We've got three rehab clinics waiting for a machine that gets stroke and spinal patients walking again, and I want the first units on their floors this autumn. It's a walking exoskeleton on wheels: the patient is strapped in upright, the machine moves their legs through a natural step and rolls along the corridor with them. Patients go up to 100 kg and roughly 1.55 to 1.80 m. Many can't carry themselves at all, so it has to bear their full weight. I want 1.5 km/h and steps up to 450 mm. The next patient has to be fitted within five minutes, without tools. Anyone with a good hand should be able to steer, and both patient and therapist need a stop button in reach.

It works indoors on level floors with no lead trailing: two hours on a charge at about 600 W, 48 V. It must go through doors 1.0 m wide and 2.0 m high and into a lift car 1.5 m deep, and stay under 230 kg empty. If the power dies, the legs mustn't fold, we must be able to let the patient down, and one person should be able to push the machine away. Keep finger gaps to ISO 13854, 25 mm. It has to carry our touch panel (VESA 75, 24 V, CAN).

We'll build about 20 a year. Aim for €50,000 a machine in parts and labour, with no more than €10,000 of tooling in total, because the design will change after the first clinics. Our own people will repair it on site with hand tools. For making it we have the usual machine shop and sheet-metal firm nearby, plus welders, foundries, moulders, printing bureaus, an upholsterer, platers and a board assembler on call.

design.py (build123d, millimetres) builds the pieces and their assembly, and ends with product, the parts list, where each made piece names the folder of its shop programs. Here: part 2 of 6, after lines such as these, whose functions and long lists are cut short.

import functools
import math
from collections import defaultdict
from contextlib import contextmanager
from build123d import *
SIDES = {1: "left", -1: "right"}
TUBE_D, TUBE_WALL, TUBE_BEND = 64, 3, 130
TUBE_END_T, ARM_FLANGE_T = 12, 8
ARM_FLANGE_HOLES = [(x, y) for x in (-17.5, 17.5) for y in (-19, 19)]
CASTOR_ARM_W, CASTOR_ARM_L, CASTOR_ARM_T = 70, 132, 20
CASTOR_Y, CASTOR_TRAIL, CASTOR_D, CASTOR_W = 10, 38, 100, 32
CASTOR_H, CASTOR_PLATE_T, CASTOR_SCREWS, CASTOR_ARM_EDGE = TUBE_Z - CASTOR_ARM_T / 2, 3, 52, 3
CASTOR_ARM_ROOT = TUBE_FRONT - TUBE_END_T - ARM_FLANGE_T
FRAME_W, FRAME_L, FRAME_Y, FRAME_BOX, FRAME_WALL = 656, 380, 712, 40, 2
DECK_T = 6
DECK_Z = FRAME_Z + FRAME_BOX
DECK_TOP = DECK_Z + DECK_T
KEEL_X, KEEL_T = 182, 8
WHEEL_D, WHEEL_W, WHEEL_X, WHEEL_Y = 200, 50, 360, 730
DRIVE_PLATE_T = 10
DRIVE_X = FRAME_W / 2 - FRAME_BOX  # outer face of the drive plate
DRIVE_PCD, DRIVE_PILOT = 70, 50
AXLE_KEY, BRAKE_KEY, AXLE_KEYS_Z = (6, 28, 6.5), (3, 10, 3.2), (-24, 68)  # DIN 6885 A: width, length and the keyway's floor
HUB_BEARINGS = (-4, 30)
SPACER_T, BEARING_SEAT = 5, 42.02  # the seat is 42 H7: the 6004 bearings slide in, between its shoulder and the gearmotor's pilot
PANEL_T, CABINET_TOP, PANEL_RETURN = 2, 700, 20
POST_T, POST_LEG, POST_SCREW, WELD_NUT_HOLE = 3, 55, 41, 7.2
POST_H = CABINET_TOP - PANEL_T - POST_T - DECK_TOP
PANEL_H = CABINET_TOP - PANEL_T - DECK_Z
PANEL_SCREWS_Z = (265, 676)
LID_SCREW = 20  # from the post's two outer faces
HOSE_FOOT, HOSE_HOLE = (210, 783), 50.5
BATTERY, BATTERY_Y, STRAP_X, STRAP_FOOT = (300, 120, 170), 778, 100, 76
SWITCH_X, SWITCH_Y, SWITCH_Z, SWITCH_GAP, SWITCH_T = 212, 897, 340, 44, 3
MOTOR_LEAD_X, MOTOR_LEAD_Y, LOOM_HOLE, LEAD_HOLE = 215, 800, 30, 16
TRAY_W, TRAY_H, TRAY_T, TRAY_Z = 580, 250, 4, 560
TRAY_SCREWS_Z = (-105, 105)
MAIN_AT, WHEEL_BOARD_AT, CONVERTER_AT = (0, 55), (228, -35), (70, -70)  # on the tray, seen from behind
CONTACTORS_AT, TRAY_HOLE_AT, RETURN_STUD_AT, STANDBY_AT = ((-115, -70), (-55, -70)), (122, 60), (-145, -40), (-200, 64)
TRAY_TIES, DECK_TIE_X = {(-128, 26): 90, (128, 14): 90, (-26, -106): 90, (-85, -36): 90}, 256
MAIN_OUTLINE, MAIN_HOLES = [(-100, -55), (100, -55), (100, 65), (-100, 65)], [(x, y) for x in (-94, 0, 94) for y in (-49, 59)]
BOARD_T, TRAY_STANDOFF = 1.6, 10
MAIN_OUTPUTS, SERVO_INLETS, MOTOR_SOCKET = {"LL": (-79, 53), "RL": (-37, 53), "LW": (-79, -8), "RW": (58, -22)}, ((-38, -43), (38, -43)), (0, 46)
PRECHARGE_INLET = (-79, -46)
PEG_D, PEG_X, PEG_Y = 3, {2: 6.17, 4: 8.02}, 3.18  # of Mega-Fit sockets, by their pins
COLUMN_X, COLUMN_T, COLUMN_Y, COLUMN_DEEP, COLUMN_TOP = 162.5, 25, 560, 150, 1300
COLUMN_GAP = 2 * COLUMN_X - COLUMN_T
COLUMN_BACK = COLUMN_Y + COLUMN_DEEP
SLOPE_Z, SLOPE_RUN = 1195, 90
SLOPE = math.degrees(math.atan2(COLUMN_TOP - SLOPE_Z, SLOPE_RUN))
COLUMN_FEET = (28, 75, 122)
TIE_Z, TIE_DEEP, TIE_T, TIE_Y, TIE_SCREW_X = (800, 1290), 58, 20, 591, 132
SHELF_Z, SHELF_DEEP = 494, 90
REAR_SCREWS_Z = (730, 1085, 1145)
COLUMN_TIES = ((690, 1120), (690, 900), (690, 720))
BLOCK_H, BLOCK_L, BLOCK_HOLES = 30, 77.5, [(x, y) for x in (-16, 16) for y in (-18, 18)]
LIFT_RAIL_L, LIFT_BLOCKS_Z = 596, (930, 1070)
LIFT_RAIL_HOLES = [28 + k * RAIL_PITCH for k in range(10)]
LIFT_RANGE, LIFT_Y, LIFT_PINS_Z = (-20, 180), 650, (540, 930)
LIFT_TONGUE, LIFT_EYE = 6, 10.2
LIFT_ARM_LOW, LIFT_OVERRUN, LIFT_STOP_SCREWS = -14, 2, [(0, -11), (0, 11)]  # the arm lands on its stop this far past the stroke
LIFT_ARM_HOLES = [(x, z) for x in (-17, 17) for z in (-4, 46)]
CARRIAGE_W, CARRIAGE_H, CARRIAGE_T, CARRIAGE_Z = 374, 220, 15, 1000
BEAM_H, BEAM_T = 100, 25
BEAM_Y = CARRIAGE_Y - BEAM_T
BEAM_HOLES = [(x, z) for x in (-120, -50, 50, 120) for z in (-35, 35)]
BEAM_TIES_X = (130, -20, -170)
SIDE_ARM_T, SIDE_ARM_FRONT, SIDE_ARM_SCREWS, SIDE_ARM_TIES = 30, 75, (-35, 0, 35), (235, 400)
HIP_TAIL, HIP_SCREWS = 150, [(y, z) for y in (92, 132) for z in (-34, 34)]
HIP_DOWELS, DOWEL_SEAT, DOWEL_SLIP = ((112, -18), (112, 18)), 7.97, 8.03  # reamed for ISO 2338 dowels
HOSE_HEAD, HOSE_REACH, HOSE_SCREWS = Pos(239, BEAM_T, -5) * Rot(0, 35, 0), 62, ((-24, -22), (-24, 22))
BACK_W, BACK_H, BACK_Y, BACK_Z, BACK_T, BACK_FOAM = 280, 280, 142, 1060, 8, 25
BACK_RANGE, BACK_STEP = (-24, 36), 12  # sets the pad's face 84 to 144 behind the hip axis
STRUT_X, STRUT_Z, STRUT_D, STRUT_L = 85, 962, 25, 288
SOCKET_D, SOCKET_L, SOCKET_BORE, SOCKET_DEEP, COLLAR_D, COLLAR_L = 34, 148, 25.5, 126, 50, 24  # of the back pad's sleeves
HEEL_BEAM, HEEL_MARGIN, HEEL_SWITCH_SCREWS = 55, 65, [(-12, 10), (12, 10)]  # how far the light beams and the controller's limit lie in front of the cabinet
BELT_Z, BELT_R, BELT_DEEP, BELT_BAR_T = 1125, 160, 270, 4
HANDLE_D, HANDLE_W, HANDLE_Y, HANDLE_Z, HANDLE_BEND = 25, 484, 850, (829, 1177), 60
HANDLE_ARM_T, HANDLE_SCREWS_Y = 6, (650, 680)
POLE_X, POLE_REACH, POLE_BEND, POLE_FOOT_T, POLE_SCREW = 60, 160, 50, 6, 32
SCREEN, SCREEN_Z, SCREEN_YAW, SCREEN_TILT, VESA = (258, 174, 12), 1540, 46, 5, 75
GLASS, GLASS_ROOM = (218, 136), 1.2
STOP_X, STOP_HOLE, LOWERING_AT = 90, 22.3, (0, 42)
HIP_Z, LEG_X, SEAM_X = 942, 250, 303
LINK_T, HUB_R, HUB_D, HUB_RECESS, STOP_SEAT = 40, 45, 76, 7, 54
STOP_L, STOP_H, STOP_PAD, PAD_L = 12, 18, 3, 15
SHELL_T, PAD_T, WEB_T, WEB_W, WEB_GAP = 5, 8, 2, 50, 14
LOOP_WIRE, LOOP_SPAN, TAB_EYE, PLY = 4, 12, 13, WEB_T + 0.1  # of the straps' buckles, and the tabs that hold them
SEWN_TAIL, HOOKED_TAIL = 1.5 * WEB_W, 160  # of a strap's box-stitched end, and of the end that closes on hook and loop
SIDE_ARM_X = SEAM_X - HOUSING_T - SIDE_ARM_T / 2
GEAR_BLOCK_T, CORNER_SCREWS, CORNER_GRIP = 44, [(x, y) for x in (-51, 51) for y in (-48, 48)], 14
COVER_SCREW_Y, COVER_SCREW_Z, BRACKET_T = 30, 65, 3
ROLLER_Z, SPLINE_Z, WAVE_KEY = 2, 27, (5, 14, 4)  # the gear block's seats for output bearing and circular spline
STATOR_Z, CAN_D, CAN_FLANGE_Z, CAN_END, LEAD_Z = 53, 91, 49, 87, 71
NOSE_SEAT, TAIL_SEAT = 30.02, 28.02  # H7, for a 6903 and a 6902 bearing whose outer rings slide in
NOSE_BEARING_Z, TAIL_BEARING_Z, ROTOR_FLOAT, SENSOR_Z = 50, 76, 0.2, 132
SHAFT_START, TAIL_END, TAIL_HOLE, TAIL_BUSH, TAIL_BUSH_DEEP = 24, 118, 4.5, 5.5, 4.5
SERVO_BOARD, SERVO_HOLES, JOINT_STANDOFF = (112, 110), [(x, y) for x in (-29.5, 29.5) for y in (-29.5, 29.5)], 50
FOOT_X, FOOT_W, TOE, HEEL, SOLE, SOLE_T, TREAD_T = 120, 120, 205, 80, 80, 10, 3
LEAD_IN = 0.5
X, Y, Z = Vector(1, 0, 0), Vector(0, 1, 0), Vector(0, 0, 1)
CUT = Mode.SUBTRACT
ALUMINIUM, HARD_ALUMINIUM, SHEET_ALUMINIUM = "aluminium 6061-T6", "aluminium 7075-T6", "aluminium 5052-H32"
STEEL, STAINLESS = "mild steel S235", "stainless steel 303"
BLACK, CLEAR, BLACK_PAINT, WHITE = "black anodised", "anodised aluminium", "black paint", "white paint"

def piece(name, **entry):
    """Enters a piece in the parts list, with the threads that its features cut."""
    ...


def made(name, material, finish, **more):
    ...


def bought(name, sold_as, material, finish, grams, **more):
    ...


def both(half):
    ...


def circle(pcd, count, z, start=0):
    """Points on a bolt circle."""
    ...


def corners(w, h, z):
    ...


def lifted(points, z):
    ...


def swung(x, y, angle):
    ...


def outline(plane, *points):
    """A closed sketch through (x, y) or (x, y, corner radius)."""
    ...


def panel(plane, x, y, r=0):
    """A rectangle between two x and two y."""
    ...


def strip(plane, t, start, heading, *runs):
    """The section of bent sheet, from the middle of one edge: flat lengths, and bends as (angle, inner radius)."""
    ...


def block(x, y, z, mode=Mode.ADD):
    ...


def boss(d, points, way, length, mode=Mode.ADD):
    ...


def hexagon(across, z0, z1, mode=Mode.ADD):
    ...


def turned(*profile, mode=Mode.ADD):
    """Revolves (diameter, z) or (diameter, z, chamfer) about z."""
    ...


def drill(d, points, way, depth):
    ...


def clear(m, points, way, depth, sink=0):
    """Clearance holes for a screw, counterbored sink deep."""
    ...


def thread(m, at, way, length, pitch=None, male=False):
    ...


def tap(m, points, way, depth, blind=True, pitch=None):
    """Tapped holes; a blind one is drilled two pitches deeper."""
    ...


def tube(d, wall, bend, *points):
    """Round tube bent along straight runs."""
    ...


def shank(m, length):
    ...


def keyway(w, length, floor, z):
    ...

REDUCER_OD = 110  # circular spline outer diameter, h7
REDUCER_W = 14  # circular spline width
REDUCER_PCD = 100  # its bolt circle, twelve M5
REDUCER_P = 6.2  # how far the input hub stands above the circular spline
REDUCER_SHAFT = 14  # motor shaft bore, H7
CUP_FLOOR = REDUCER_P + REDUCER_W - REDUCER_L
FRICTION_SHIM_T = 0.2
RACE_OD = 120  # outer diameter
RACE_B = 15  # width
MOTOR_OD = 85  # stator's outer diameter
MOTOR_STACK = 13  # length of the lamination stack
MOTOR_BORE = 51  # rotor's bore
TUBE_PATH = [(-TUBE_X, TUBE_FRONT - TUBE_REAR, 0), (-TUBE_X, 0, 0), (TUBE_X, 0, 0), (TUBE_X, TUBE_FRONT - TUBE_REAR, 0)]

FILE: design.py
@made("Base tube", STEEL, BLACK_PAINT)
def make_base_tube():
    with BuildPart() as bow:
        tube(TUBE_D, TUBE_WALL, TUBE_BEND, *TUBE_PATH)
    return bow.part


@made("Tube end", STEEL, BLACK_PAINT)
def make_tube_end():
    with BuildPart() as disc:
        boss(TUBE_D, [(0, 0, 0)], Z, TUBE_END_T)
        drill(14, [(0, 0, 0)], Z, TUBE_END_T)  # vents the tube
        tap(6, [(x, y, TUBE_END_T) for x, y in ARM_FLANGE_HOLES], -Z, TUBE_END_T, blind=False)
    return disc.part


def frame_tube(length):
    half, end = FRAME_BOX / 2, length / 2
    with BuildPart() as member:
        extrude(panel(Plane.YZ, both(half), both(half), FRAME_WALL), amount=end, both=True)
        block(both(end), both(half - FRAME_WALL), both(half - FRAME_WALL), CUT)
        mitres = outline(Plane.XY, (-end - 1, -half - 1), (end + 1, -half - 1), (end - FRAME_BOX - 1, half + 1), (FRAME_BOX + 1 - end, half + 1))
        extrude(mitres, amount=FRAME_BOX, both=True, mode=Mode.INTERSECT)
        drill(5, [(end - 70, 0, -half)], Z, FRAME_WALL)  # vent
    return member.part


@made("Cross tube", STEEL, BLACK_PAINT)
def make_cross_tube():
    return frame_tube(FRAME_W)


@made("Side tube", STEEL, BLACK_PAINT)
def make_side_tube():
    return frame_tube(FRAME_L)


@made("Keel plate", STEEL, BLACK_PAINT)
def make_keel_plate():
    """Takes the base tube's twist into the frame, and stiffens the deck beside the column"""
    under, near, far = TUBE_D / 2, FRAME_BOX / 2, FRAME_L - 1.5 * FRAME_BOX
    with BuildPart() as keel:
        extrude(outline(Plane.YZ, (8, -44), (50, -44, 30), (130, 0, 30), (far, 20), (far, under + FRAME_BOX), (near, under + FRAME_BOX), (near, 0), (8, 0)),
                amount=KEEL_T / 2, both=True)
        drill(TUBE_D + 0.2, [(-KEEL_T, 0, 0)], X, 2 * KEEL_T)
    return keel.part


@made("Drive plate", STEEL, BLACK_PAINT)
def make_drive_plate():
    top = DECK_Z - WHEEL_D / 2
    with BuildPart() as plate:
        extrude(outline(Plane.XY, (-75, -52, 15), (55, -52, 15), (70, top), (-110, top)), amount=-DRIVE_PLATE_T)
        drill(DRIVE_PILOT + 0.4, [(0, 0, 0)], -Z, DRIVE_PLATE_T)
        clear(6, circle(DRIVE_PCD, 4, 0, 45), -Z, DRIVE_PLATE_T)
    return plate.part


COLUMN_BOLTS = [(x, COLUMN_Y + y) for x in both(COLUMN_X) for y in COLUMN_FEET]
STRAP_BOLTS = [(x, BATTERY_Y + y) for x in both(STRAP_X) for y in both(STRAP_FOOT)]
SWITCH_BOLTS = [(x, -44) for x in both(42)]
CHOCK_Y, CHOCK_BOLTS = BATTERY_Y - 28, [(16, y) for y in both(14)]


@made("Deck", STEEL, BLACK_PAINT)
def make_deck():
    on_top = lambda points: [(x, y - FRAME_Y, DECK_T) for x, y in points]
    with BuildPart() as deck:
        extrude(panel(Plane.XY, both(FRAME_W / 2), both(FRAME_L / 2), 2 * POST_T + 1), amount=DECK_T)
        clear(10, on_top(COLUMN_BOLTS), -Z, DECK_T)
        drill(LOOM_HOLE, on_top([(x, MOTOR_LEAD_Y) for x in both(MOTOR_LEAD_X)]), -Z, DECK_T)
        tap(5, on_top(STRAP_BOLTS + [(SWITCH_X + x, SWITCH_Y + y) for x, y in SWITCH_BOLTS]), -Z, DECK_T, blind=False)
        tap(5, on_top([(s * (BATTERY[0] / 2 + x), CHOCK_Y + y) for s in SIDES for x, y in CHOCK_BOLTS]), -Z, DECK_T, blind=False)
        tap(4, on_top([(x, MOTOR_LEAD_Y) for x in both(DECK_TIE_X)]), -Z, DECK_T, blind=False)
    return deck.part


@made("Corner post", STEEL, BLACK_PAINT)
def make_corner_post():
    flat = POST_LEG - 2 * POST_T
    with BuildPart() as post:
        extrude(strip(Plane.XY, POST_T, (POST_LEG, POST_T / 2), 180, flat, (-90, POST_T), flat), amount=POST_H)
        drill(WELD_NUT_HOLE, [(POST_SCREW, 0, z - DECK_TOP) for z in PANEL_SCREWS_Z], Y, POST_T)
        drill(WELD_NUT_HOLE, [(0, POST_SCREW, z - DECK_TOP) for z in PANEL_SCREWS_Z], X, POST_T)
    return post.part


@made("Post cap", STEEL, BLACK_PAINT)
def make_post_cap():
    with BuildPart() as cap:
        extrude(outline(Plane.XY, (1, 1, 6), (POST_LEG, 1), (POST_LEG, 8), (8, POST_LEG), (1, POST_LEG)), amount=POST_T)
        drill(WELD_NUT_HOLE, [(LID_SCREW, LID_SCREW)], Z, POST_T)
    return cap.part


@made("Castor flange", STEEL, BLACK_PAINT)
def make_castor_flange():
    with BuildPart() as flange:
        boss(TUBE_D, [(0, 0, 0)], Z, ARM_FLANGE_T)
        clear(6, [(x, y, 0) for x, y in ARM_FLANGE_HOLES], Z, ARM_FLANGE_T)
    return flange.part


@made("Castor arm", STEEL, BLACK_PAINT)
def make_castor_arm():
    half = CASTOR_ARM_W / 2
    with BuildPart() as arm:
        extrude(outline(Plane.XY, (-half, 0), (-half, -CASTOR_ARM_L, 8), (half, -CASTOR_ARM_L, 8), (half, 0)), amount=CASTOR_ARM_T / 2, both=True)
        fillet(arm.edges().group_by(Axis.Z)[-1].filter_by(lambda edge: edge.center().Y < -0.01), CASTOR_ARM_EDGE)
        tap(6, [p + Y * (CASTOR_Y - CASTOR_ARM_ROOT) for p in corners(CASTOR_SCREWS, CASTOR_SCREWS, -CASTOR_ARM_T / 2)], Z, 11)
    return arm.part


CASTOR = "hooded medical swivel castor 100 x 32, top plate 66 x 66, brake pedal, 150 kg"
CASTOR_AXLE = Vector(0, CASTOR_TRAIL, CASTOR_D / 2 - CASTOR_H)


@bought("Castor head", CASTOR, "zinc steel", "light grey plastic", 170)
def make_castor_head():
    with BuildPart() as head:
        extrude(panel(Plane.XY, both(33), both(33), 7), amount=-CASTOR_PLATE_T)
        turned((0, 0), (52, 0), (52, -8), (14, -8), (14, -40), (0, -40))
        clear(6, corners(CASTOR_SCREWS, CASTOR_SCREWS, 0), -Z, CASTOR_PLATE_T)
    return head.part


@bought("Castor hood", CASTOR, "PA6", "#e6e6e0 plastic", 160)
def make_castor_hood():
    with BuildPart() as hood:
        extrude(outline(Plane.YZ, (-36, -22, 14), (34, -22, 20), (44, -54), (2, -74, 20), (-14, -98, 8), (-36, -90, 8)), amount=31, both=True)
        fillet(hood.faces().filter_by(Axis.X).edges(), 4)
        boss(54, [(0, 0, -8.2)], -Z, 22)
        block(both(22), (-40, 50), (-100, -56), CUT)
        drill(14.2, [(0, 0, 0)], -Z, 41)
    return hood.part


@bought("Castor fork", CASTOR, "zinc steel", "black plastic", 200)
def make_castor_fork():
    _, y, z = CASTOR_AXLE
    with BuildPart() as fork:
        extrude(outline(Plane.YZ, (-22, -56), (30, -56), (y + 14, z), (y - 14, z - 8), (-22, -76)), amount=22, both=True)
        boss(78, [CASTOR_AXLE - X * 20], X, 40)  # thread guards
        drill(CASTOR_D + 5, [CASTOR_AXLE - X * 17], X, 34)
        drill(10, [CASTOR_AXLE - X * 22], X, 44)
        extrude(outline(Plane.YZ, (-20, -62), (-44, -64, 3), (-50, -84, 2), (-43, -84, 2), (-38, -73), (-20, -73)), amount=21.5, both=True)  # brake pedal
    return fork.part


@bought("Castor axle", CASTOR, "zinc steel", "zinc steel", 40)
def make_castor_axle():
    with BuildPart() as bolt:
        Cylinder(5, 58)
        hexagon(14, 22, 27)
        hexagon(14, -27, -22)
    return bolt.part


@bought("Castor wheel", CASTOR, "polyurethane", "#6b665e rubber", 230)
def make_castor_wheel():
    with BuildPart() as wheel:
        boss(CASTOR_D, [CASTOR_AXLE - X * CASTOR_W / 2], X, CASTOR_W)
        fillet(wheel.edges().filter_by(GeomType.CIRCLE), 8)
        drill(10.2, [CASTOR_AXLE - X * CASTOR_W / 2], X, CASTOR_W)
    return wheel.part


# ======================================================================== Wheel drives: z runs outward from the drive plate

WHEEL_IN = WHEEL_X - WHEEL_W / 2 - DRIVE_X
WHEEL_HUB_END = WHEEL_IN + 40
AXLE_SLIP, AXLE_SEAT = 19.97, 20.01  # the seats are 20 k5
AXLE = [(0, -42), (AXLE_SLIP, -42, LEAD_IN), (AXLE_SLIP, HUB_BEARINGS[0]), (AXLE_SEAT, HUB_BEARINGS[0] + 1), (AXLE_SEAT, HUB_BEARINGS[0] + 12), (25, HUB_BEARINGS[0] + 12),
        (25, HUB_BEARINGS[1]), (AXLE_SEAT, HUB_BEARINGS[1]), (AXLE_SEAT, HUB_BEARINGS[1] + 11), (AXLE_SLIP, HUB_BEARINGS[1] + 12),
        (AXLE_SLIP, WHEEL_HUB_END - 0.5, LEAD_IN), (0, WHEEL_HUB_END - 0.5)]
HUB_HOUSING = [(BEARING_SEAT, -4, LEAD_IN), (DRIVE_PILOT, -4, LEAD_IN), (DRIVE_PILOT, 0), (84, 0, LEAD_IN), (84, 10, LEAD_IN), (56, 10), (56, 45, 1), (37, 45), (37, 42), (BEARING_SEAT, 42)]
SPACER_RING = [(20.1, 0), (26, 0), (26, SPACER_T), (20.1, SPACER_T)]
GEARMOTOR = "brushless gear motor 48 V 250 W, 50 to 1, 32 N m, 60 rpm, hollow output 20, Hall sensors, 24 V power-off brake with hand release"
WHEEL = "polyurethane drive wheel 200 x 50, bore 20 with keyway, 400 kg"


@made("Axle", "steel C45", "blackened steel")
def make_axle():
    with BuildPart() as axle:
        turned(*AXLE)  # seats for two 6004 bearings
        for z in AXLE_KEYS_Z:
            keyway(*AXLE_KEY, z)
        tap(8, [(0, 0, WHEEL_HUB_END - 0.5)], -Z, 17)
    return axle.part


@made("Hub housing", ALUMINIUM, BLACK)
def make_hub_housing():
    with BuildPart() as housing:
        turned(*HUB_HOUSING)
        clear(6, circle(DRIVE_PCD, 4, 0, 45), Z, 10)
    return housing.part


@made("Spacer ring", STAINLESS, "stainless steel")
def make_spacer_ring():
    with BuildPart() as spacer:
        turned(*SPACER_RING)
    return spacer.part


def keyed_bore(z0, z1):
    drill(20.02, [(0, 0, z0)], Z, z1 - z0)
    block((0, 12.8), both(AXLE_KEY[0] / 2 + 0.01), (z0, z1), CUT)


@bought("Gearmotor", GEARMOTOR, "steel", BLACK_PAINT, 4100)
def make_gearmotor():
    face = -DRIVE_PLATE_T
    with BuildPart() as case:
        extrude(panel(Plane.XY.offset(face), both(45), both(45), 8), amount=-70)
        turned((0, -4.2), (DRIVE_PILOT, -4.2, LEAD_IN), (DRIVE_PILOT, -95), (84, -95, 2), (84, -200, 2), (74, -200), (74, -245, 4), (0, -245))
        block((36, 52), both(14), (-190, -145))  # lead outlet
        drill(32.4, [(0, 0, 0)], -Z, 45)
        tap(6, circle(DRIVE_PCD, 4, face, 45), -Z, 12, blind=False)
    return case.part


@bought("Gearmotor output", GEARMOTOR, "steel", "bright steel", 150)
def make_gearmotor_output():
    with BuildPart() as sleeve:
        turned((0, -44.5), (32, -44.5), (32, -5), (26.8, -5), (26.8, HUB_BEARINGS[0]), (0, HUB_BEARINGS[0]))
        keyed_bore(-43, HUB_BEARINGS[0])
    return sleeve.part


@bought("Wheel centre", WHEEL, "aluminium", "light grey paint", 900)
def make_wheel_centre():
    a, b = WHEEL_IN, WHEEL_IN + WHEEL_W
    with BuildPart() as centre:
        turned((0, a), (44, a), (48, a + 18), (116, a + 18), (120, a), (134, a), (134, b), (120, b), (116, b - 18), (48, b - 18), (44, WHEEL_HUB_END), (0, WHEEL_HUB_END))
        with Locations((0, 0, b - 15)):
            with PolarLocations(41, 8):
                Box(39, 5, 8)
        keyed_bore(a, b)
    return centre.part


@bought("Wheel tyre", WHEEL, "polyurethane", "#b4b27c plastic", 1000)
def make_wheel_tyre():
    a, b = WHEEL_IN, WHEEL_IN + WHEEL_W
    with BuildPart() as tyre:
        revolve(outline(Plane.XZ, (67, a), (WHEEL_D / 2, a, 8), (WHEEL_D / 2, b, 8), (67, b)), axis=Axis.Z)
    return tyre.part


# ======================================================================== Cabinet

END_SCREWS = [(x, z) for x in both(FRAME_W / 2 - POST_SCREW) for z in PANEL_SCREWS_Z]
FLANK_SCREWS = [(y, z) for y in both(FRAME_L / 2 - POST_SCREW) for z in PANEL_SCREWS_Z]
LID_GAP = 2 * COLUMN_X + COLUMN_T + 2  # open to the front, so that the lid slides off past the column
LID_SCREWS = corners(FRAME_W - 2 * LID_SCREW, FRAME_L - 2 * LID_SCREW, PANEL_T)


def end_panel():
    extrude(panel(Plane.XZ, both(FRAME_W / 2 + PANEL_T - PANEL_RETURN - 0.6), (0, PANEL_H - 0.4), 1), amount=PANEL_T)
    clear(5, [(x, 0, z - DECK_Z) for x, z in END_SCREWS], -Y, PANEL_T)


@made("Front panel", SHEET_ALUMINIUM, WHITE)
def make_front_panel():
    """Its flange closes the lid in front of the column."""
    t, half, root = PANEL_T, LID_GAP / 2 - 0.5, PANEL_H - 3 * PANEL_T
    with BuildPart() as sheet:
        end_panel()
        block(both(half + t), (-t, 0), (root, PANEL_H), CUT)
        extrude(strip(Plane.YZ, t, (-t / 2, root), 90, 2 * t, (-90, t), COLUMN_Y - FRAME_Y + FRAME_L / 2 - t - 1), amount=half, both=True)
    return sheet.part


@made("Rear panel", SHEET_ALUMINIUM, WHITE)
def make_rear_panel():
    with BuildPart() as sheet:
        end_panel()
        with BuildSketch(Plane.XZ):  # switch window and vents
            with Locations((-SWITCH_X, SWITCH_Z - DECK_Z)):
                RectangleRounded(90, 56, 6)
            with Locations((40, 70), (40, 370)):
                with GridLocations(80, 12, 4, 4):
                    SlotOverall(64, 5)
        extrude(amount=PANEL_T, mode=CUT)
    return sheet.part


@made("Side panel", SHEET_ALUMINIUM, WHITE)
def make_side_panel():
    r, half = 2 * POST_T - 1, FRAME_L / 2 + 0.3
    lip = PANEL_RETURN - PANEL_T - r
    with BuildPart() as sheet:
        extrude(strip(Plane.XY, PANEL_T, (-lip - r, -half - PANEL_T / 2), 0, lip, (90, r), 2 * (half - r), (90, r), lip), amount=PANEL_H - 0.4)
        clear(5, [(0, y, z - DECK_Z) for y, z in FLANK_SCREWS], X, PANEL_T)
    return sheet.part


@made("Lid", SHEET_ALUMINIUM, WHITE)
def make_lid():
    with BuildPart() as lid:
        extrude(panel(Plane.XY, both(FRAME_W / 2 + PANEL_T), both(FRAME_L / 2 + PANEL_T), 7), amount=PANEL_T)
        extrude(panel(Plane.XY, both(LID_GAP / 2), (-FRAME_L, COLUMN_BACK - FRAME_Y + 1), 1), amount=PANEL_T, mode=CUT)
        drill(HOSE_HOLE, [(HOSE_FOOT[0], HOSE_FOOT[1] - FRAME_Y, 0)], Z, PANEL_T)
        clear(5, LID_SCREWS, -Z, PANEL_T)
    return lid.part


TRAY_PILLARS = [p + Vector(MAIN_AT) for p in lifted(MAIN_HOLES, TRAY_T)] + [
    p + Vector(x, WHEEL_BOARD_AT[1]) for x in both(WHEEL_BOARD_AT[0]) for p in lifted(SERVO_HOLES, TRAY_T)]
TRAY_SCREWS = [(x, y, TRAY_T) for x in both(COLUMN_X) for y in TRAY_SCREWS_Z]
CONVERTER_EARS, CONTACTOR_EARS = [Vector(x, 0) for x in both(58)], [Vector(0, y) for y in both(28)]
STUD_EARS = [Vector(0, y) for y in both(16)]
UNIT_SCREWS = ([Vector(at) + p for at in (CONVERTER_AT, STANDBY_AT) for p in CONVERTER_EARS] + [Vector(at) + p for at in CONTACTORS_AT for p in CONTACTOR_EARS]
               + [Vector(RETURN_STUD_AT) + p for p in STUD_EARS])


@made("Tray", SHEET_ALUMINIUM, "aluminium")
def make_tray():
    with BuildPart() as tray:
        extrude(panel(Plane.XY, both(TRAY_W / 2), both(TRAY_H / 2), 8), amount=TRAY_T)
        clear(5, TRAY_SCREWS, -Z, TRAY_T)
        drill(LOOM_HOLE, [TRAY_HOLE_AT], Z, TRAY_T)
        tap(3, TRAY_PILLARS, -Z, TRAY_T, blind=False)
        tap(4, [Vector(p) + Z * TRAY_T for p in (*UNIT_SCREWS, *TRAY_TIES)], -Z, TRAY_T, blind=False)
    return tray.part


@bought("Battery", "lithium-ion battery pack 48 V 32 Ah with BMS and thermistor, XT60 output with 30 A fuse, off while charging, XT30 charge port with 7.5 A fuse", "ABS", "#23407a plastic", 10900)
def make_battery():
    w, l, h = BATTERY
    with BuildPart() as pack:
        extrude(panel(Plane.YZ, both(l / 2), (0, h), 5), amount=w / 2, both=True)
        block((w / 2, w / 2 + 4), (-30, 30), (h - 42, h - 18))  # sockets
    return pack.part


STRAP_W, STRAP_BEND = 30, 4
STRAP_RUNS = (20, BATTERY[2] - PANEL_T - 2 * STRAP_BEND, BATTERY[1] + 1 - 2 * STRAP_BEND)
STRAP_END = STRAP_RUNS[2] / 2 + 2 * STRAP_BEND + PANEL_T + STRAP_RUNS[0]


@made("Battery strap", STEEL, "zinc steel")
def make_battery_strap():
    t, r, (foot, rise, crown) = PANEL_T, STRAP_BEND, STRAP_RUNS
    with BuildPart() as strap:
        extrude(strip(Plane.YZ, t, (-STRAP_END, t / 2), 0, foot, (90, r), rise, (-90, r), crown, (-90, r), rise, (90, r), foot), amount=STRAP_W / 2, both=True)
        drill(6, [(0, y, 0) for y in both(STRAP_FOOT)], Z, t)
    return strap.part


@made("Battery chock", "steel DC01", "zinc steel")
def make_battery_chock():
    with BuildPart() as chock:
        extrude(strip(Plane.XZ, PANEL_T, (26, PANEL_T / 2), 180, 22, (-90, PANEL_T), 26), amount=23, both=True)
        clear(5, CHOCK_BOLTS, Z, PANEL_T)
    return chock.part


@made("Switch panel", STEEL, BLACK_PAINT)
def make_switch_panel():
    t = SWITCH_T
    with BuildPart() as bracket:
        extrude(strip(Plane.YZ, t, (-54, t / 2), 0, 54 - 2 * t, (90, t), 122), amount=52, both=True)
        clear(5, SWITCH_BOLTS, Z, t)
        drill(STOP_HOLE, [(x, 0, SWITCH_Z - DECK_TOP) for x in both(SWITCH_GAP / 2)], -Y, t)
    return bracket.part


MAIN_SWITCH = "rotary cam switch 32 A 60 V DC, 2 positions 0-1, 22 mm panel mount"
RELEASE = "selector switch 6 A 24 V DC, 3 positions 1-0-2, 2 NO, spring return from both sides, 22 mm panel mount"
LOWERING = "flush push button 6 A 24 V DC, 1 NO, momentary, 22 mm panel mount"
CHARGE = "charging socket XLR 3-pole, 60 V 7 A, 22 mm panel mount"


def panel_barrel():
    """The threaded barrel of a 22 mm panel device."""
    boss(22, [(0, 0, 0)], -Z, 16)
    thread(22, (0, 0, 0), -Z, 16, 1.5, male=True)


def contact_block(length, wall=SWITCH_T):
    with BuildPart() as contacts:
        boss(29, [(0, 0, -wall)], -Z, 18 - wall)
        block(both(10), both(length / 2), (-47, -18))
        tap(22, [(0, 0, -wall)], -Z, 17 - wall, blind=False, pitch=1.5)
    return contacts.part


def switch_knob():
    with BuildPart() as knob:
        turned((0, 0), (30, 0), (30, 8, 1.5), (0, 8))
        extrude(panel(Plane.XY.offset(8), both(4), both(13), 3), amount=12)
        panel_barrel()
    return knob.part


@bought("Release switch knob", RELEASE, "PA6", "black plastic", 25)
def make_release_switch_knob():
    """Frees the brakes of the legs, or of the wheels, from the standby battery, for only as long as it is held"""
    return switch_knob()


@bought("Release switch contacts", RELEASE, "PA6", "grey plastic", 30)
def make_release_switch_contacts():
    return contact_block(38, PANEL_T)


@bought("Lowering button", LOWERING, "PA6", "black plastic", 20)
def make_lowering_button():
    """Lets the lift down on the standby battery while it is held"""
    with BuildPart() as button:
        turned((0, 0), (29, 0), (29, 9, 1), (24, 9), (24, 7.5), (0, 7.5))
        panel_barrel()
    return button.part


@bought("Lowering button contacts", LOWERING, "PA6", "grey plastic", 18)
def make_lowering_button_contacts():
    return contact_block(20, PANEL_T)


@bought("Main switch knob", MAIN_SWITCH, "PA6", "black plastic", 25)
def make_main_switch_knob():
    return switch_knob()


@bought("Main switch contacts", MAIN_SWITCH, "PA6", "grey plastic", 60)
def make_main_switch_contacts():
    return contact_block(38)


@bought("Charge socket", CHARGE, "zinc", "nickel", 25)
def make_charge_socket():
    with BuildPart() as socket:
        turned((0, 0), (29, 0), (29, 3, 1), (0, 3))
        panel_barrel()
        drill(2.6, circle(8, 3, 3), -Z, 12)
    return socket.part


@bought("Charge socket back", CHARGE, "PA6", "black plastic", 15)
def make_charge_socket_back():
    return contact_block(20)


@bought("Contactor", "sealed DC contactor 60 V 50 A, coil 24 V 3 W", "PBT-GF30", "black plastic", 130)
def make_contactor():
    with BuildPart() as contactor:
        extrude(panel(Plane.XY, both(10), both(35), 6), amount=3)
        turned((0, 0), (40, 0), (40, 46, 2), (0, 46))
        clear(4, CONTACTOR_EARS, Z, 3)
        boss(4, [(x, 0, 46) for x in both(10)], Z, 7)  # terminal studs
    return contactor.part


@bought("Converter", "DC-DC converter 48 V to 24 V 240 W, fused input, screw terminals", "aluminium", "aluminium", 480)
def make_converter():
    with BuildPart() as converter:
        extrude(panel(Plane.XY, both(65), both(20), 5), amount=3)
        block(both(50), both(36), (0, 32))
        with Locations((0, 0, 32)):
            with GridLocations(9, 1, 10, 1):
                Box(5, 72, 14, mode=CUT)
        clear(4, CONVERTER_EARS, Z, 3)
    return converter.part


@bought("Standby battery", "lithium-ion standby battery 24 V 2 Ah with charger, BMS, thermistor and 4 A fuse, screw terminals", "ABS", "#23407a plastic", 400)
def make_standby_battery():
    with BuildPart() as pack:
        extrude(panel(Plane.XY, both(65), both(20), 5), amount=3)
        extrude(panel(Plane.XY, both(50), both(32), 4), amount=34)
        clear(4, CONVERTER_EARS, Z, 3)
    return pack.part


@bought("Return stud", "insulated junction stud M5, 60 A", "PA6", "black plastic", 20)
def make_return_stud():
    with BuildPart() as post:
        extrude(panel(Plane.XY, both(9), both(22), 5), amount=3)
        turned((0, 0), (18, 0), (18, 24, 1), (5, 24), (5, 34), (0, 34))
        clear(4, STUD_EARS, Z, 3)
    return post.part


@made("Main board", "FR4", "green plastic")
def make_main_board():
    with BuildPart() as board:
        extrude(outline(Plane.XY, *MAIN_OUTLINE), amount=BOARD_T)
        drill(3.2, MAIN_HOLES, Z, BOARD_T)
        drill(PEG_D, [(x + dx, y + PEG_Y) for x, y in (*MAIN_OUTPUTS.values(), PRECHARGE_INLET) for dx in both(PEG_X[2])], Z, BOARD_T)
    return board.part


# ======================================================================== Column

SLOPE_FACE = Pos(0, COLUMN_BACK - SLOPE_RUN / 2, (SLOPE_Z + COLUMN_TOP) / 2) * Rot(-SLOPE, 0, 0)
SLOPE_SCREWS_Y, TIE_SCREWS_Y, SHELF_SCREWS_Y = both(40), both(12), both(30)
SCREEN_LEAD_AT = (POLE_X - 30, -45)
TIE_BOLTS = [(TIE_Y + 5 + y, z) for y in TIE_SCREWS_Y for z in TIE_Z] + [(LIFT_Y + y, SHELF_Z) for y in SHELF_SCREWS_Y]
HANDLE_BOLTS = [(y, z) for y in HANDLE_SCREWS_Y for z in HANDLE_Z]


@made("Column side", ALUMINIUM, CLEAR)
def make_column_side():
    foot = Vector(0, COLUMN_Y, DECK_TOP)
    at = lambda x, points: [Vector(x, y, z) - foot for y, z in points]
    high, face = COLUMN_TOP - DECK_TOP, COLUMN_T / 2
    with BuildPart() as side:
        extrude(outline(Plane.YZ, (0, 0), (COLUMN_DEEP, 0), (COLUMN_DEEP, SLOPE_Z - DECK_TOP), (COLUMN_DEEP - SLOPE_RUN, high), (0, high)), amount=face, both=True)
        for window in ((50, 215), (272, 425)):
            extrude(panel(Plane.YZ, (32, COLUMN_DEEP - 32), window, 20), amount=face, both=True, mode=CUT)
        clear(8, at(face, TIE_BOLTS), -X, COLUMN_T)
        tap(6, at(face, HANDLE_BOLTS), -X, COLUMN_T, blind=False)
        tap(4, at(face, COLUMN_TIES), -X, 9)
        tap(10, [(0, y, 0) for y in COLUMN_FEET], Z, 27)
        tap(5, [(0, 0, high - z) for z in LIFT_RAIL_HOLES], Y, 13)
        tap(5, at(0, [(COLUMN_BACK, TRAY_Z + z) for z in TRAY_SCREWS_Z]), -Y, 11)
        tap(4, at(0, [(COLUMN_BACK, z) for z in REAR_SCREWS_Z]), -Y, 10)
        tap(4, [(SLOPE_FACE * Pos(0, y)).position - foot for y in SLOPE_SCREWS_Y], -Plane(SLOPE_FACE).z_dir, 10)
    return side.part


def tie_bar(deep, screws_y):
    block(both(COLUMN_GAP / 2), both(deep / 2), both(TIE_T / 2))
    for s in SIDES:
        tap(8, [(s * COLUMN_GAP / 2, y, 0) for y in screws_y], X * -s, 18)


@made("Column tie", ALUMINIUM, CLEAR)
def make_column_tie():
    with BuildPart() as tie:
        tie_bar(TIE_DEEP, [5 + y for y in TIE_SCREWS_Y])
        tap(4, [(x, -TIE_DEEP / 2, 0) for x in both(TIE_SCREW_X)], Y, 10)
        tap(6, [(POLE_X + x, 0, TIE_T / 2) for x in both(POLE_SCREW)], -Z, TIE_T, blind=False)
        clear(6, lifted(LIFT_STOP_SCREWS, TIE_T / 2), -Z, TIE_T)
    return tie.part


LIFT_STOP_H = LIFT_PINS_Z[1] + LIFT_ARM_LOW + LIFT_RANGE[0] - LIFT_OVERRUN - STOP_PAD - TIE_Z[0] - TIE_T / 2


@made("Lift stop", ALUMINIUM, CLEAR)
def make_lift_stop():
    """Stands on the lower tie, and catches the lift arm under the end of its stroke"""
    with BuildPart() as post:
        block(both(9), both(19), (0, LIFT_STOP_H))
        tap(6, LIFT_STOP_SCREWS, Z, 12)
    return post.part


@made("Lift shelf", ALUMINIUM, CLEAR)
def make_lift_shelf():
    with BuildPart() as shelf:
        tie_bar(SHELF_DEEP, SHELF_SCREWS_Y)
        clear(6, [(0, y, TIE_T / 2) for y in both(17)], -Z, TIE_T)
    return shelf.part


def lift_eye(y, z):
    """Thins a 12 mm plate to the tongue that the actuator's fork takes."""
    for s in SIDES:
        extrude(panel(Plane.YZ.offset(s * LIFT_TONGUE / 2), y, z, 6.5), amount=s * 6, mode=CUT)
    drill(LIFT_EYE, [(6, 0, 0)], -X, 12)


@made("Lift lug", ALUMINIUM, CLEAR)
def make_lift_lug():
    foot = SHELF_Z + TIE_T / 2 - LIFT_PINS_Z[0]
    with BuildPart() as lug:
        extrude(outline(Plane.YZ, (-26, foot), (26, foot), (26, -14, 6), (12, 14, 10), (-12, 14, 10), (-26, -14, 6)), amount=6, both=True)
        lift_eye(both(40), (-14, 30))
        tap(6, [(0, y, foot) for y in both(17)], Z, 13)
    return lug.part


@made("Lift arm", ALUMINIUM, CLEAR)
def make_lift_arm():
    root = COLUMN_Y - BLOCK_H - LIFT_Y
    with BuildPart() as arm:
        extrude(outline(Plane.YZ, (root, LIFT_ARM_LOW), (14, LIFT_ARM_LOW, 10), (14, 14, 10), (root + 30, 56, 20), (root, 56)), amount=6, both=True)
        block(both(26), (root, root + 15), (LIFT_ARM_LOW, 56))
        lift_eye((-18, 30), (-30, 40))
        tap(8, [(x, root, z) for x, z in LIFT_ARM_HOLES], Y, 15, blind=False)
    return arm.part


LIFT = "electric linear actuator 24 V 4 A, 6000 N, 5 mm/s, stroke 200, self-locking, safety nut, potentiometer, end switches"

LIFT_SPAN = LIFT_PINS_Z[1] - LIFT_PINS_Z[0]


def clevis(d, wide, slot, pin, way):
    """A fork with its pin on x through the origin; way is the side of its root."""
    boss(d, [Z * way * (pin + 10)], Z * -way, 2 * pin + 12)
    for x in (both(slot / 2), (wide / 2, d), (-d, -wide / 2)):
        block(x, both(d), (way * (pin + 5), -way * d), CUT)
    drill(pin + 0.2, [(d, 0, 0)], -X, 2 * d)


@bought("Lift actuator", LIFT, "aluminium", "grey paint", 1490)
def make_lift_actuator():
    with BuildPart() as case:
        clevis(32, 28, 6.2, 10, 1)
        extrude(panel(Plane.XY.offset(20), (-72, 26), both(26), 20), amount=45)
        boss(46, [(-46, 0, 65)], Z, 92)
        boss(38, [(0, 0, 65)], Z, 280)
        drill(25.2, [(0, 0, 70)], Z, 280)
    return case.part


@bought("Lift rod", LIFT, "stainless steel 304", "chrome", 650)
def make_lift_rod():
    with BuildPart() as rod:
        clevis(25, 28, 6.2, 10, -1)
        boss(25, [(0, 0, -20)], -Z, LIFT_SPAN + LIFT_RANGE[0] - 90)
    return rod.part


COVER_FOOT = CABINET_TOP + 1


@made("Column front cover", SHEET_ALUMINIUM, "light grey paint")
def make_column_front_cover():
    low, high = (LIFT_PINS_Z[1] + travel - COVER_FOOT for travel in LIFT_RANGE)
    with BuildPart() as cover:
        extrude(panel(Plane.XZ, both(COLUMN_GAP / 2 - 0.5), (0, COLUMN_TOP - COVER_FOOT), 1), amount=-PANEL_T)
        extrude(panel(Plane.XZ, both(8), (low - 20, high + 62), 4), amount=-PANEL_T, mode=CUT)  # the lift arm's slot
        clear(4, [(x, 0, z - COVER_FOOT) for x in both(TIE_SCREW_X) for z in TIE_Z], Y, PANEL_T)
    return cover.part


@made("Column rear cover", SHEET_ALUMINIUM, WHITE)
def make_column_rear_cover():
    with BuildPart() as cover:
        extrude(panel(Plane.XZ, both(COLUMN_X + COLUMN_T / 2 - 0.5), (0, SLOPE_Z - 1 - COVER_FOOT), 1), amount=-PANEL_T)
        clear(4, [(x, 0, z - COVER_FOOT) for x in both(COLUMN_X) for z in REAR_SCREWS_Z], Y, PANEL_T)
    return cover.part


@made("Stop panel", SHEET_ALUMINIUM, WHITE)
def make_stop_panel():
    with BuildPart() as plate:
        extrude(panel(Plane.XY, both(COLUMN_X + COLUMN_T / 2 - 0.5), both(68), 2), amount=PANEL_T)
        clear(4, [(x, y) for x in both(COLUMN_X) for y in SLOPE_SCREWS_Y], Z, PANEL_T)
        drill(STOP_HOLE, [(-STOP_X, 0), (0, 0), (STOP_X, 0), LOWERING_AT], Z, PANEL_T)  # IEC 60947-5-1 panel holes
        drill(LEAD_HOLE, [SCREEN_LEAD_AT], Z, PANEL_T)
    return plate.part


@made("Notice plate", SHEET_ALUMINIUM, "#8fc9c0 paint")
def make_notice_plate():
    span = REAR_SCREWS_Z[2] - REAR_SCREWS_Z[1]
    with BuildPart() as plate:
        extrude(outline(Plane.XZ, (-10, -20, 3), (82, -20, 3), (82, span + 41, 3), (20, span + 41, 3), (20, span + 12, 2), (-10, span + 12, 3)), amount=-PANEL_T)
        clear(4, [(0, 0, 0), (0, 0, span)], Y, PANEL_T)
    return plate.part


HANDLE_H = HANDLE_Z[1] - HANDLE_Z[0]
HANDLE_PATH = [(0.5, 0, 0), (HANDLE_W / 2, 0, 0), (HANDLE_W / 2, 0, HANDLE_H), (-HANDLE_W / 2, 0, HANDLE_H), (-HANDLE_W / 2, 0, 0), (-0.5, 0, 0)]
POLE_H = SCREEN_Z - COLUMN_TOP - POLE_FOOT_T
POLE_PATH = [(0, 0, 0), (0, 0, POLE_H), (0, -POLE_REACH, POLE_H)]
THIN_WALL = 2


@made("Push handle", STEEL, BLACK_PAINT)
def make_push_handle():
    with BuildPart() as handle:
        tube(HANDLE_D, THIN_WALL, HANDLE_BEND, *HANDLE_PATH)
    return handle.part


@made("Handle arm", STEEL, BLACK_PAINT)
def make_handle_arm():
    front = HANDLE_SCREWS_Y[0] - 14 - HANDLE_Y
    with BuildPart() as arm:
        extrude(outline(Plane.YZ, (front, -15, 6), (-4, -15), (-4, 15), (front, 15, 6)), amount=HANDLE_ARM_T / 2, both=True)
        drill(HANDLE_D + 0.2, [(-HANDLE_ARM_T, 0, 0)], X, 2 * HANDLE_ARM_T)
        clear(6, [(-HANDLE_ARM_T, y - HANDLE_Y, 0) for y in HANDLE_SCREWS_Y], X, 2 * HANDLE_ARM_T)
    return arm.part


@made("Screen pole", STEEL, BLACK_PAINT)
def make_screen_pole():
    with BuildPart() as pole:
        tube(HANDLE_D, THIN_WALL, POLE_BEND, *POLE_PATH)
    return pole.part


@made("Pole foot", STEEL, BLACK_PAINT)
def make_pole_foot():
    with BuildPart() as foot:
        extrude(panel(Plane.XY, both(POLE_SCREW + 11), both(24), 8), amount=POLE_FOOT_T)
        drill(10, [(0, 0)], Z, POLE_FOOT_T)
        clear(6, [(x, 0) for x in both(POLE_SCREW)], Z, POLE_FOOT_T)
    return foot.part


TILT_HEAD, TILT_OFFSET = "VESA 75 tilt head with torque hinge, 3 N m, for a 25 mm tube", 20


@bought("Tilt head socket", TILT_HEAD, "aluminium", BLACK_PAINT, 110)
def make_tilt_head_socket():
    with BuildPart() as socket:
        boss(38, [(0, 14, 0)], Y, 36)
        extrude(outline(Plane.YZ, (-11, -11, 10), (15, -11), (15, 11), (-11, 11, 10)), amount=8, both=True)
        boss(8, [(-18, 0, 0)], X, 36)
        drill(HANDLE_D + 0.3, [(0, TILT_OFFSET, 0)], Y, 40)
        tap(6, [(0, 37, 19)], -Z, 8, blind=False)
    return socket.part


@bought("Tilt head plate", TILT_HEAD, "aluminium", BLACK_PAINT, 110)
def make_tilt_head_plate():
    with BuildPart() as plate:
        extrude(outline(Plane.YZ, (-TILT_OFFSET, -10), (10, -10, 9), (10, 10, 9), (-TILT_OFFSET, 10)), amount=17, both=True)
        block(both(8), both(TILT_OFFSET), both(12), CUT)
        extrude(panel(Plane.XZ.offset(TILT_OFFSET), both(46), both(46), 8), amount=3)
        drill(8.05, [(-18, 0, 0)], X, 36)
        clear(4, [(p.X, -TILT_OFFSET, p.Y) for p in corners(VESA, VESA, 0)], -Y, 3)
    return plate.part


@piece("Set screw", bought="ISO4026 M6x8")
def make_set_screw():
    with BuildPart() as screw:
        turned((0, 0), *shank(6, 8))
        hexagon(3, -3, 0, CUT)
    return screw.part


TOUCHSCREEN = "10.1 inch touch panel computer 24 V 12 W, supply and CAN on an M8 4-pin socket to CiA 303-1, VESA 75"


@bought("Touchscreen", TOUCHSCREEN, "ABS", "black plastic", 720)
def make_touchscreen():
    w, h, t = SCREEN
    with BuildPart() as case:
        extrude(panel(Plane.XZ, both(w / 2), both(h / 2), 12), amount=t)
        fillet(case.faces().filter_by(Axis.Y).edges(), 2.5)
        block(both(GLASS[0] / 2 + GLASS_ROOM), (-t, 1 - t), both(GLASS[1] / 2 + GLASS_ROOM), CUT)
        tap(4, [(p.X, 0, p.Y) for p in corners(VESA, VESA, 0)], -Y, 7, blind=False)
    return case.part


@bought("Touchscreen glass", TOUCHSCREEN, "glass", "#d5e9f5 plastic", 75)
def make_touchscreen_glass():
    with BuildPart() as glass:
        block(both(GLASS[0] / 2), (-SCREEN[2], 1 - SCREEN[2]), both(GLASS[1] / 2))
    return glass.part


# ======================================================================== Pelvic frame

CARRIAGE_SCREWS = [(s * COLUMN_X + x, z + up) for s in SIDES for z in LIFT_BLOCKS_Z for x, up in BLOCK_HOLES]
BACK_STRUT = [(0, 0), (STRUT_D, 0, LEAD_IN), (STRUT_D, STRUT_L, 1), (0, STRUT_L)]
BACK_SLEEVE = [(0, 0), (SOCKET_D, 0, LEAD_IN), (SOCKET_D, SOCKET_L - COLLAR_L), (COLLAR_D, SOCKET_L - COLLAR_L, 1), (COLLAR_D, SOCKET_L, 1), (SOCKET_BORE, SOCKET_L),
               (SOCKET_BORE, SOCKET_L - SOCKET_DEEP), (0, SOCKET_L - SOCKET_DEEP)]
LATCH_Z = SOCKET_L - COLLAR_L / 2
STRUT_LATCH = BEAM_Y - BACK_Y - LATCH_Z
STRUT_SLOT = (6, BACK_RANGE[1] - BACK_RANGE[0] + 4.8, STRUT_D / 2 - 4, STRUT_LATCH - sum(BACK_RANGE) / 2)  # an M5 screw's tip ends the travel here


@made("Carriage plate", ALUMINIUM, CLEAR)
def make_carriage_plate():
    at = lambda points, z0=0: [(x, 0, z0 + z - CARRIAGE_Z) for x, z in points]
    with BuildPart() as plate:
        extrude(panel(Plane.XZ, both(CARRIAGE_W / 2), both(CARRIAGE_H / 2), 8), amount=-CARRIAGE_T)
        clear(5, at(CARRIAGE_SCREWS), Y, CARRIAGE_T, 8.5)
        clear(8, at(LIFT_ARM_HOLES, LIFT_PINS_Z[1]), Y, CARRIAGE_T, 8.5)
        extrude(panel(Plane.XZ, both(80), (5, 88), 20), amount=-CARRIAGE_T, mode=CUT)
        drill(16, at([(x, STRUT_Z) for x in both(STRUT_X)]), Y, CARRIAGE_T)
        tap(8, at(BEAM_HOLES, HIP_Z), Y, CARRIAGE_T, blind=False)
    return plate.part


@made("Pelvic beam", ALUMINIUM, BLACK)
def make_pelvic_beam():
    with BuildPart() as beam:
        block(both(SIDE_ARM_X + SIDE_ARM_T / 2), (0, BEAM_T), both(BEAM_H / 2))
        clear(8, [(x, 0, z) for x, z in BEAM_HOLES] + [(x, 0, STRUT_Z - HIP_Z) for x in both(STRUT_X)], Y, BEAM_T)
        clear(10, [(x, 0, z) for x in both(SIDE_ARM_X) for z in SIDE_ARM_SCREWS], Y, BEAM_T)
        tap(5, [(HOSE_HEAD * Pos(x, 0, z)).position for x, z in HOSE_SCREWS], -Y, 11)
        tap(4, [(x, BEAM_T / 2 - 2, BEAM_H / 2) for x in BEAM_TIES_X], -Z, 9)
        tap(4, [(at + x, y, -BEAM_H / 2) for at in both(FOOT_X) for x, y in HEEL_SWITCH_SCREWS], Z, 11)
    return beam.part


CABINET_FRONT = FRAME_Y - FRAME_L / 2 - PANEL_T
HEEL_SWITCH_Y = CABINET_FRONT - HEEL_BEAM - BEAM_Y
HEEL_SWITCH, HEEL_SWITCH_L = "laser photoelectric switch M18, class 1, background suppression set to 840 mm, 1 ms, 24 V, PNP 200 mA, on while clear, with lead", 42


@made("Heel switch bracket", SHEET_ALUMINIUM, BLACK)
def make_heel_switch_bracket():
    with BuildPart() as bracket:
        extrude(panel(Plane.XY, both(19), (HEEL_SWITCH_Y - 17, 18), 5), amount=-BRACKET_T)
        drill(18.5, [(0, HEEL_SWITCH_Y)], -Z, BRACKET_T)
        clear(4, HEEL_SWITCH_SCREWS, -Z, BRACKET_T)
    return bracket.part


@bought("Heel switch", HEEL_SWITCH, "PBT-GF30", "black plastic", 25)
def make_heel_switch():
    """Looks down in front of the cabinet, and opens both stop channels when a foot comes into its beam"""
    with BuildPart() as barrel:
        turned((0, -14), (18, -14, LEAD_IN), (18, HEEL_SWITCH_L, 1), (0, HEEL_SWITCH_L))
        hexagon(24, 0, 4)
        thread(18, (0, 0, 0), -Z, 14, 1, male=True)
    return barrel.part


@bought("Heel switch nut", HEEL_SWITCH, "PBT-GF30", "black plastic", 2)
def make_heel_switch_nut():
    with BuildPart() as nut:
        hexagon(24, 0, 4)
        tap(18, [(0, 0, 0)], Z, 4, blind=False, pitch=1)
    return nut.part


@made("Side arm", ALUMINIUM, BLACK)
def make_side_arm():
    """Solid, since a foot that bears the patient twists it. One arm serves both sides, turned over."""
    face = SIDE_ARM_T / 2
    with BuildPart() as arm:
        block(both(face), (SIDE_ARM_FRONT, BEAM_Y), both(BEAM_H / 2))
        chamfer(arm.edges().filter_by(Axis.X).group_by(Axis.Y)[0], 15)  # a finger's room behind the extended thigh
        tap(8, [(face, y, z) for y, z in HIP_SCREWS], -X, SIDE_ARM_T, blind=False)
        drill(DOWEL_SEAT, [(face, y, z) for y, z in HIP_DOWELS], -X, SIDE_ARM_T)
        tap(4, [(face, y, 0) for y in SIDE_ARM_TIES], -X, 9)
        tap(10, [(0, BEAM_Y, z) for z in SIDE_ARM_SCREWS], -Y, 23)
    return arm.part


@made("Hose bracket", STEEL, BLACK_PAINT)
def make_hose_bracket():
    with BuildPart() as bracket:
        extrude(strip(Plane.XY, POST_T, (-36, POST_T / 2), 0, 30, (90, POST_T), HOSE_REACH + 30), amount=36, both=True)
        drill(HOSE_HOLE, [(0, HOSE_REACH, 0)], -X, POST_T)
        clear(5, [(x, 0, z) for x, z in HOSE_SCREWS], Y, POST_T)
    return bracket.part


@made("Back strut", ALUMINIUM, BLACK)
def make_back_strut():
    with BuildPart() as strut:
        turned(*BACK_STRUT)
        tap(8, [(0, 0, 0)], Z, 18)
        keyway(*STRUT_SLOT)
        drill(6.5, [(-STRUT_D / 2, 0, STRUT_LATCH - y) for y in range(BACK_RANGE[0], BACK_RANGE[1] + 1, BACK_STEP)], X, 6.5)
    return strut.part


@made("Back sleeve", ALUMINIUM, BLACK)
def make_back_sleeve():
    """Carries the back pad along its strut; a plunger in the collar keeps the setting"""
    with BuildPart() as sleeve:
        turned(*BACK_SLEEVE)
        tap(8, [(0, 0, 0)], Z, 15)
        tap(12, [(COLLAR_D / 2, 0, LATCH_Z)], -X, 14, blind=False, pitch=1.5)
        tap(5, [(-COLLAR_D / 2, 0, LATCH_Z)], X, 13, blind=False)
    return sleeve.part


BACK_SCREWS = [(x, STRUT_Z - BACK_Z) for x in both(STRUT_X)]
BELT_SCREWS_X = (-120, -40, 40, 120)


def back_outline(z, grown=0):
    return panel(Plane.XY.offset(z), both(BACK_W / 2 + grown), both(BACK_H / 2 + grown), 45 + grown)


@made("Back plate", SHEET_ALUMINIUM, BLACK)
def make_back_plate():
    with BuildPart() as plate:
        extrude(back_outline(0), amount=BACK_T)
        clear(8, BACK_SCREWS, Z, BACK_T)
        tap(6, [(x, BELT_Z - BACK_Z) for x in BELT_SCREWS_X], Z, BACK_T, blind=False)
    return plate.part


@made("Back foam", "foam", "grey foam")
def make_back_foam():
    with BuildPart() as foam:
        extrude(back_outline(0, -1), amount=BACK_FOAM)
        drill(20, BACK_SCREWS, Z, BACK_FOAM)
    return foam.part


def cushion(grown, low):
    with BuildPart(mode=Mode.PRIVATE) as form:
        extrude(back_outline(low, grown), amount=BACK_T + BACK_FOAM + grown - low)
        fillet(form.edges().group_by(Axis.Z)[-1], 6 + grown)
    return form.part


@made("Back cover", "fabric", "black fabric")
def make_back_cover():
    with BuildPart() as cover:
        add(cushion(1, 0))
        add(cushion(0, -1), mode=CUT)
    return cover.part


def laid_back(runs, tail, plies):
    """The runs of a tail that lies back so many plies outside these."""
    if tail <= 0 or not runs:
        return []
    *before, last = runs
    if not isinstance(last, tuple):
        return [min(last, tail), *laid_back(before, tail - last, plies)]
    r = last[1] + plies * PLY
    return [(-min(last[0], math.degrees(tail / r)), r), *laid_back(before, tail - math.radians(last[0]) * r, plies)]


def to_buckle(runs, r, angle, tail, plies=1):
    """Webbing that goes on from its runs round a radius to a buckle, turns about its bar, and lies back for the length of its tail."""
    fold, ease = (LOOP_WIRE + WEB_T) / 2, 10
    to_bar, to_ease, between = r + WEB_T / 2 + fold, r + WEB_T / 2 + plies * PLY + ease, fold + ease
    corner = lambda a, b, across: math.degrees(math.acos((a * a + b * b - across * across) / (2 * a * b)))
    angle -= math.degrees(math.asin(LOOP_SPAN / 2 / to_bar))
    return [*runs, (angle, r), (corner(to_bar, between, to_ease) - 360, LOOP_WIRE / 2), (corner(to_ease, between, to_bar), ease - WEB_T / 2),
            *laid_back([*runs, (angle - corner(to_bar, to_ease, between), r)], tail, plies)]


def to_tab(runs, r, angle):
    """Webbing that steps up one ply from its last flat, and ends between the two legs of the buckle's tab."""
    bend = 10
    step = math.acos((r - bend) / (r + PLY - bend))
    return [*runs[:-1], runs[-1] + (r - bend) * math.tan(step), (math.degrees(step), bend), (angle - math.degrees(step + TAB_EYE / r), r + PLY)]


def clockwise(runs):
    return [(-run[0], run[1]) if isinstance(run, tuple) else run for run in runs]


def webbing(front, rear):
    """A strap from the middle of its flat: the front end is sewn into the buckle's tab, the rear end is pulled through the buckle and closes on hook and loop."""
    extrude(strip(Plane.XY, WEB_T, (WEB_T / 2, 0), -90, *clockwise(front)), amount=WEB_W / 2, both=True)
    extrude(strip(Plane.XY, WEB_T, (WEB_T / 2, 0), 90, *rear), amount=WEB_W / 2, both=True)


def buckle_tab(r):
    """Folded round the buckle's bar; a box stitch goes through both its legs and the strap between them."""
    flat = 3
    start = math.degrees((TAB_EYE + SEWN_TAIL - flat) / r)
    with BuildPart() as tab:
        extrude(strip(Plane.XY, WEB_T, swung(r + WEB_T / 2, flat, start), start - 90, *clockwise(to_buckle([flat], r, start, SEWN_TAIL + 1, 2))), amount=WEB_W / 2, both=True)
    return tab.part


@made("Belt tab", "fabric", "black fabric")
def make_belt_tab():
    return buckle_tab(BELT_R)


@made("Waist belt", "fabric", "black fabric")
def make_waist_belt():
    """Holds the trunk against the back pad"""
    side = [BELT_R - 20, (90, 20), BELT_DEEP - BELT_R - 20]
    with BuildPart() as belt:
        webbing(to_tab(side, BELT_R, 90), to_buckle(side, BELT_R, 90, 1.5 * HOOKED_TAIL))
        clear(6, [(0, y, 0) for y in BELT_SCREWS_X], X, WEB_T)
    return belt.part


@made("Belt bar", SHEET_ALUMINIUM, BLACK)
def make_belt_bar():
    with BuildPart() as bar:
        extrude(panel(Plane.YZ, both(BELT_SCREWS_X[-1] + 15), both(WEB_W / 2 + 2), 5), amount=BELT_BAR_T)
        clear(6, [(0, y, 0) for y in BELT_SCREWS_X], X, BELT_BAR_T)
    return bar.part


# ======================================================================== Hip and knee units

BRAKE = "spring-applied brake 2 N m, 24 V 15 W, bore 10, 76 x 37, flange"
SPLINE_SEAT, RACE_SEAT, RACE_FACE = REDUCER_OD + 0.02, RACE_OD + 0.02, ROLLER_Z - RACE_B
CUP_Z, WAVE_TOP, WAVE_KEY_Z, SHIELD_Z = SPLINE_Z + CUP_FLOOR, SPLINE_Z + REDUCER_W + REDUCER_P, SPLINE_Z + 10, SPLINE_Z + REDUCER_W
CAN_SCREWS = circle(REDUCER_PCD, 12, 0)
BRACKET_SCREWS = [p for p in CAN_SCREWS if abs(p.Y) < COVER_SCREW_Y]
LEAD_WINDOW = (both(16), (31, 52))
HUB_FLOOR, HUB_FACE, HUB_NOSE = LEG_X + LINK_T / 2 - HUB_RECESS - SEAM_X, round(CUP_Z - FRICTION_SHIM_T, 1), 9
CLAMP_RING_T, LIP_D = 3, 24
MOTOR_CAN = [(MOTOR_OD + 0.05, GEAR_BLOCK_T, LEAD_IN), (REDUCER_OD - 0.4, GEAR_BLOCK_T, LEAD_IN), (REDUCER_OD - 0.4, CAN_FLANGE_Z), (CAN_D, CAN_FLANGE_Z), (CAN_D, CAN_END, LEAD_IN),
             (LIP_D, CAN_END), (LIP_D, TAIL_BEARING_Z + 7 + ROTOR_FLOAT), (TAIL_SEAT, TAIL_BEARING_Z + 7 + ROTOR_FLOAT), (TAIL_SEAT, TAIL_BEARING_Z, LEAD_IN),
             (82.6, TAIL_BEARING_Z), (82.6, STATOR_Z + MOTOR_STACK), (MOTOR_OD + 0.05, STATOR_Z + MOTOR_STACK)]
END_SHIELD = [(84, SHIELD_Z), (REDUCER_OD - 0.02, SHIELD_Z, LEAD_IN), (REDUCER_OD - 0.02, GEAR_BLOCK_T), (MOTOR_OD, GEAR_BLOCK_T), (MOTOR_OD, GEAR_BLOCK_T + 2.5, LEAD_IN),
              (40, GEAR_BLOCK_T + 2.5), (40, NOSE_BEARING_Z + 7.5, LEAD_IN), (NOSE_SEAT, NOSE_BEARING_Z + 7.5, LEAD_IN), (NOSE_SEAT, NOSE_BEARING_Z), (LIP_D + 2, NOSE_BEARING_Z),
              (LIP_D + 2, NOSE_BEARING_Z - 2), (33, NOSE_BEARING_Z - 2), (33, SHIELD_Z + 2), (84, SHIELD_Z + 2)]
ROTOR_SHAFT = [(TAIL_HOLE, SHAFT_START), (REDUCER_SHAFT - 0.02, SHAFT_START, LEAD_IN), (REDUCER_SHAFT - 0.02, WAVE_TOP), (16.9, WAVE_TOP), (16.9, NOSE_BEARING_Z - 1), (17.01, NOSE_BEARING_Z),
               (17.01, NOSE_BEARING_Z + 7), (20, NOSE_BEARING_Z + 7), (20, NOSE_BEARING_Z + 9), (MOTOR_BORE - 0.04, NOSE_BEARING_Z + 9, LEAD_IN), (MOTOR_BORE - 0.04, STATOR_Z + MOTOR_STACK + 2),
               (55, STATOR_Z + MOTOR_STACK + 2), (55, TAIL_BEARING_Z - 3, LEAD_IN), (18, TAIL_BEARING_Z - 3), (18, TAIL_BEARING_Z), (15.01, TAIL_BEARING_Z), (15.01, TAIL_BEARING_Z + 7.5),
               (14, CAN_END), (14, CAN_END + 4), (9.97, CAN_END + 4), (9.97, TAIL_END, LEAD_IN), (TAIL_BUSH, TAIL_END), (TAIL_BUSH, TAIL_END - TAIL_BUSH_DEEP), (TAIL_HOLE, TAIL_END - TAIL_BUSH_DEEP)]
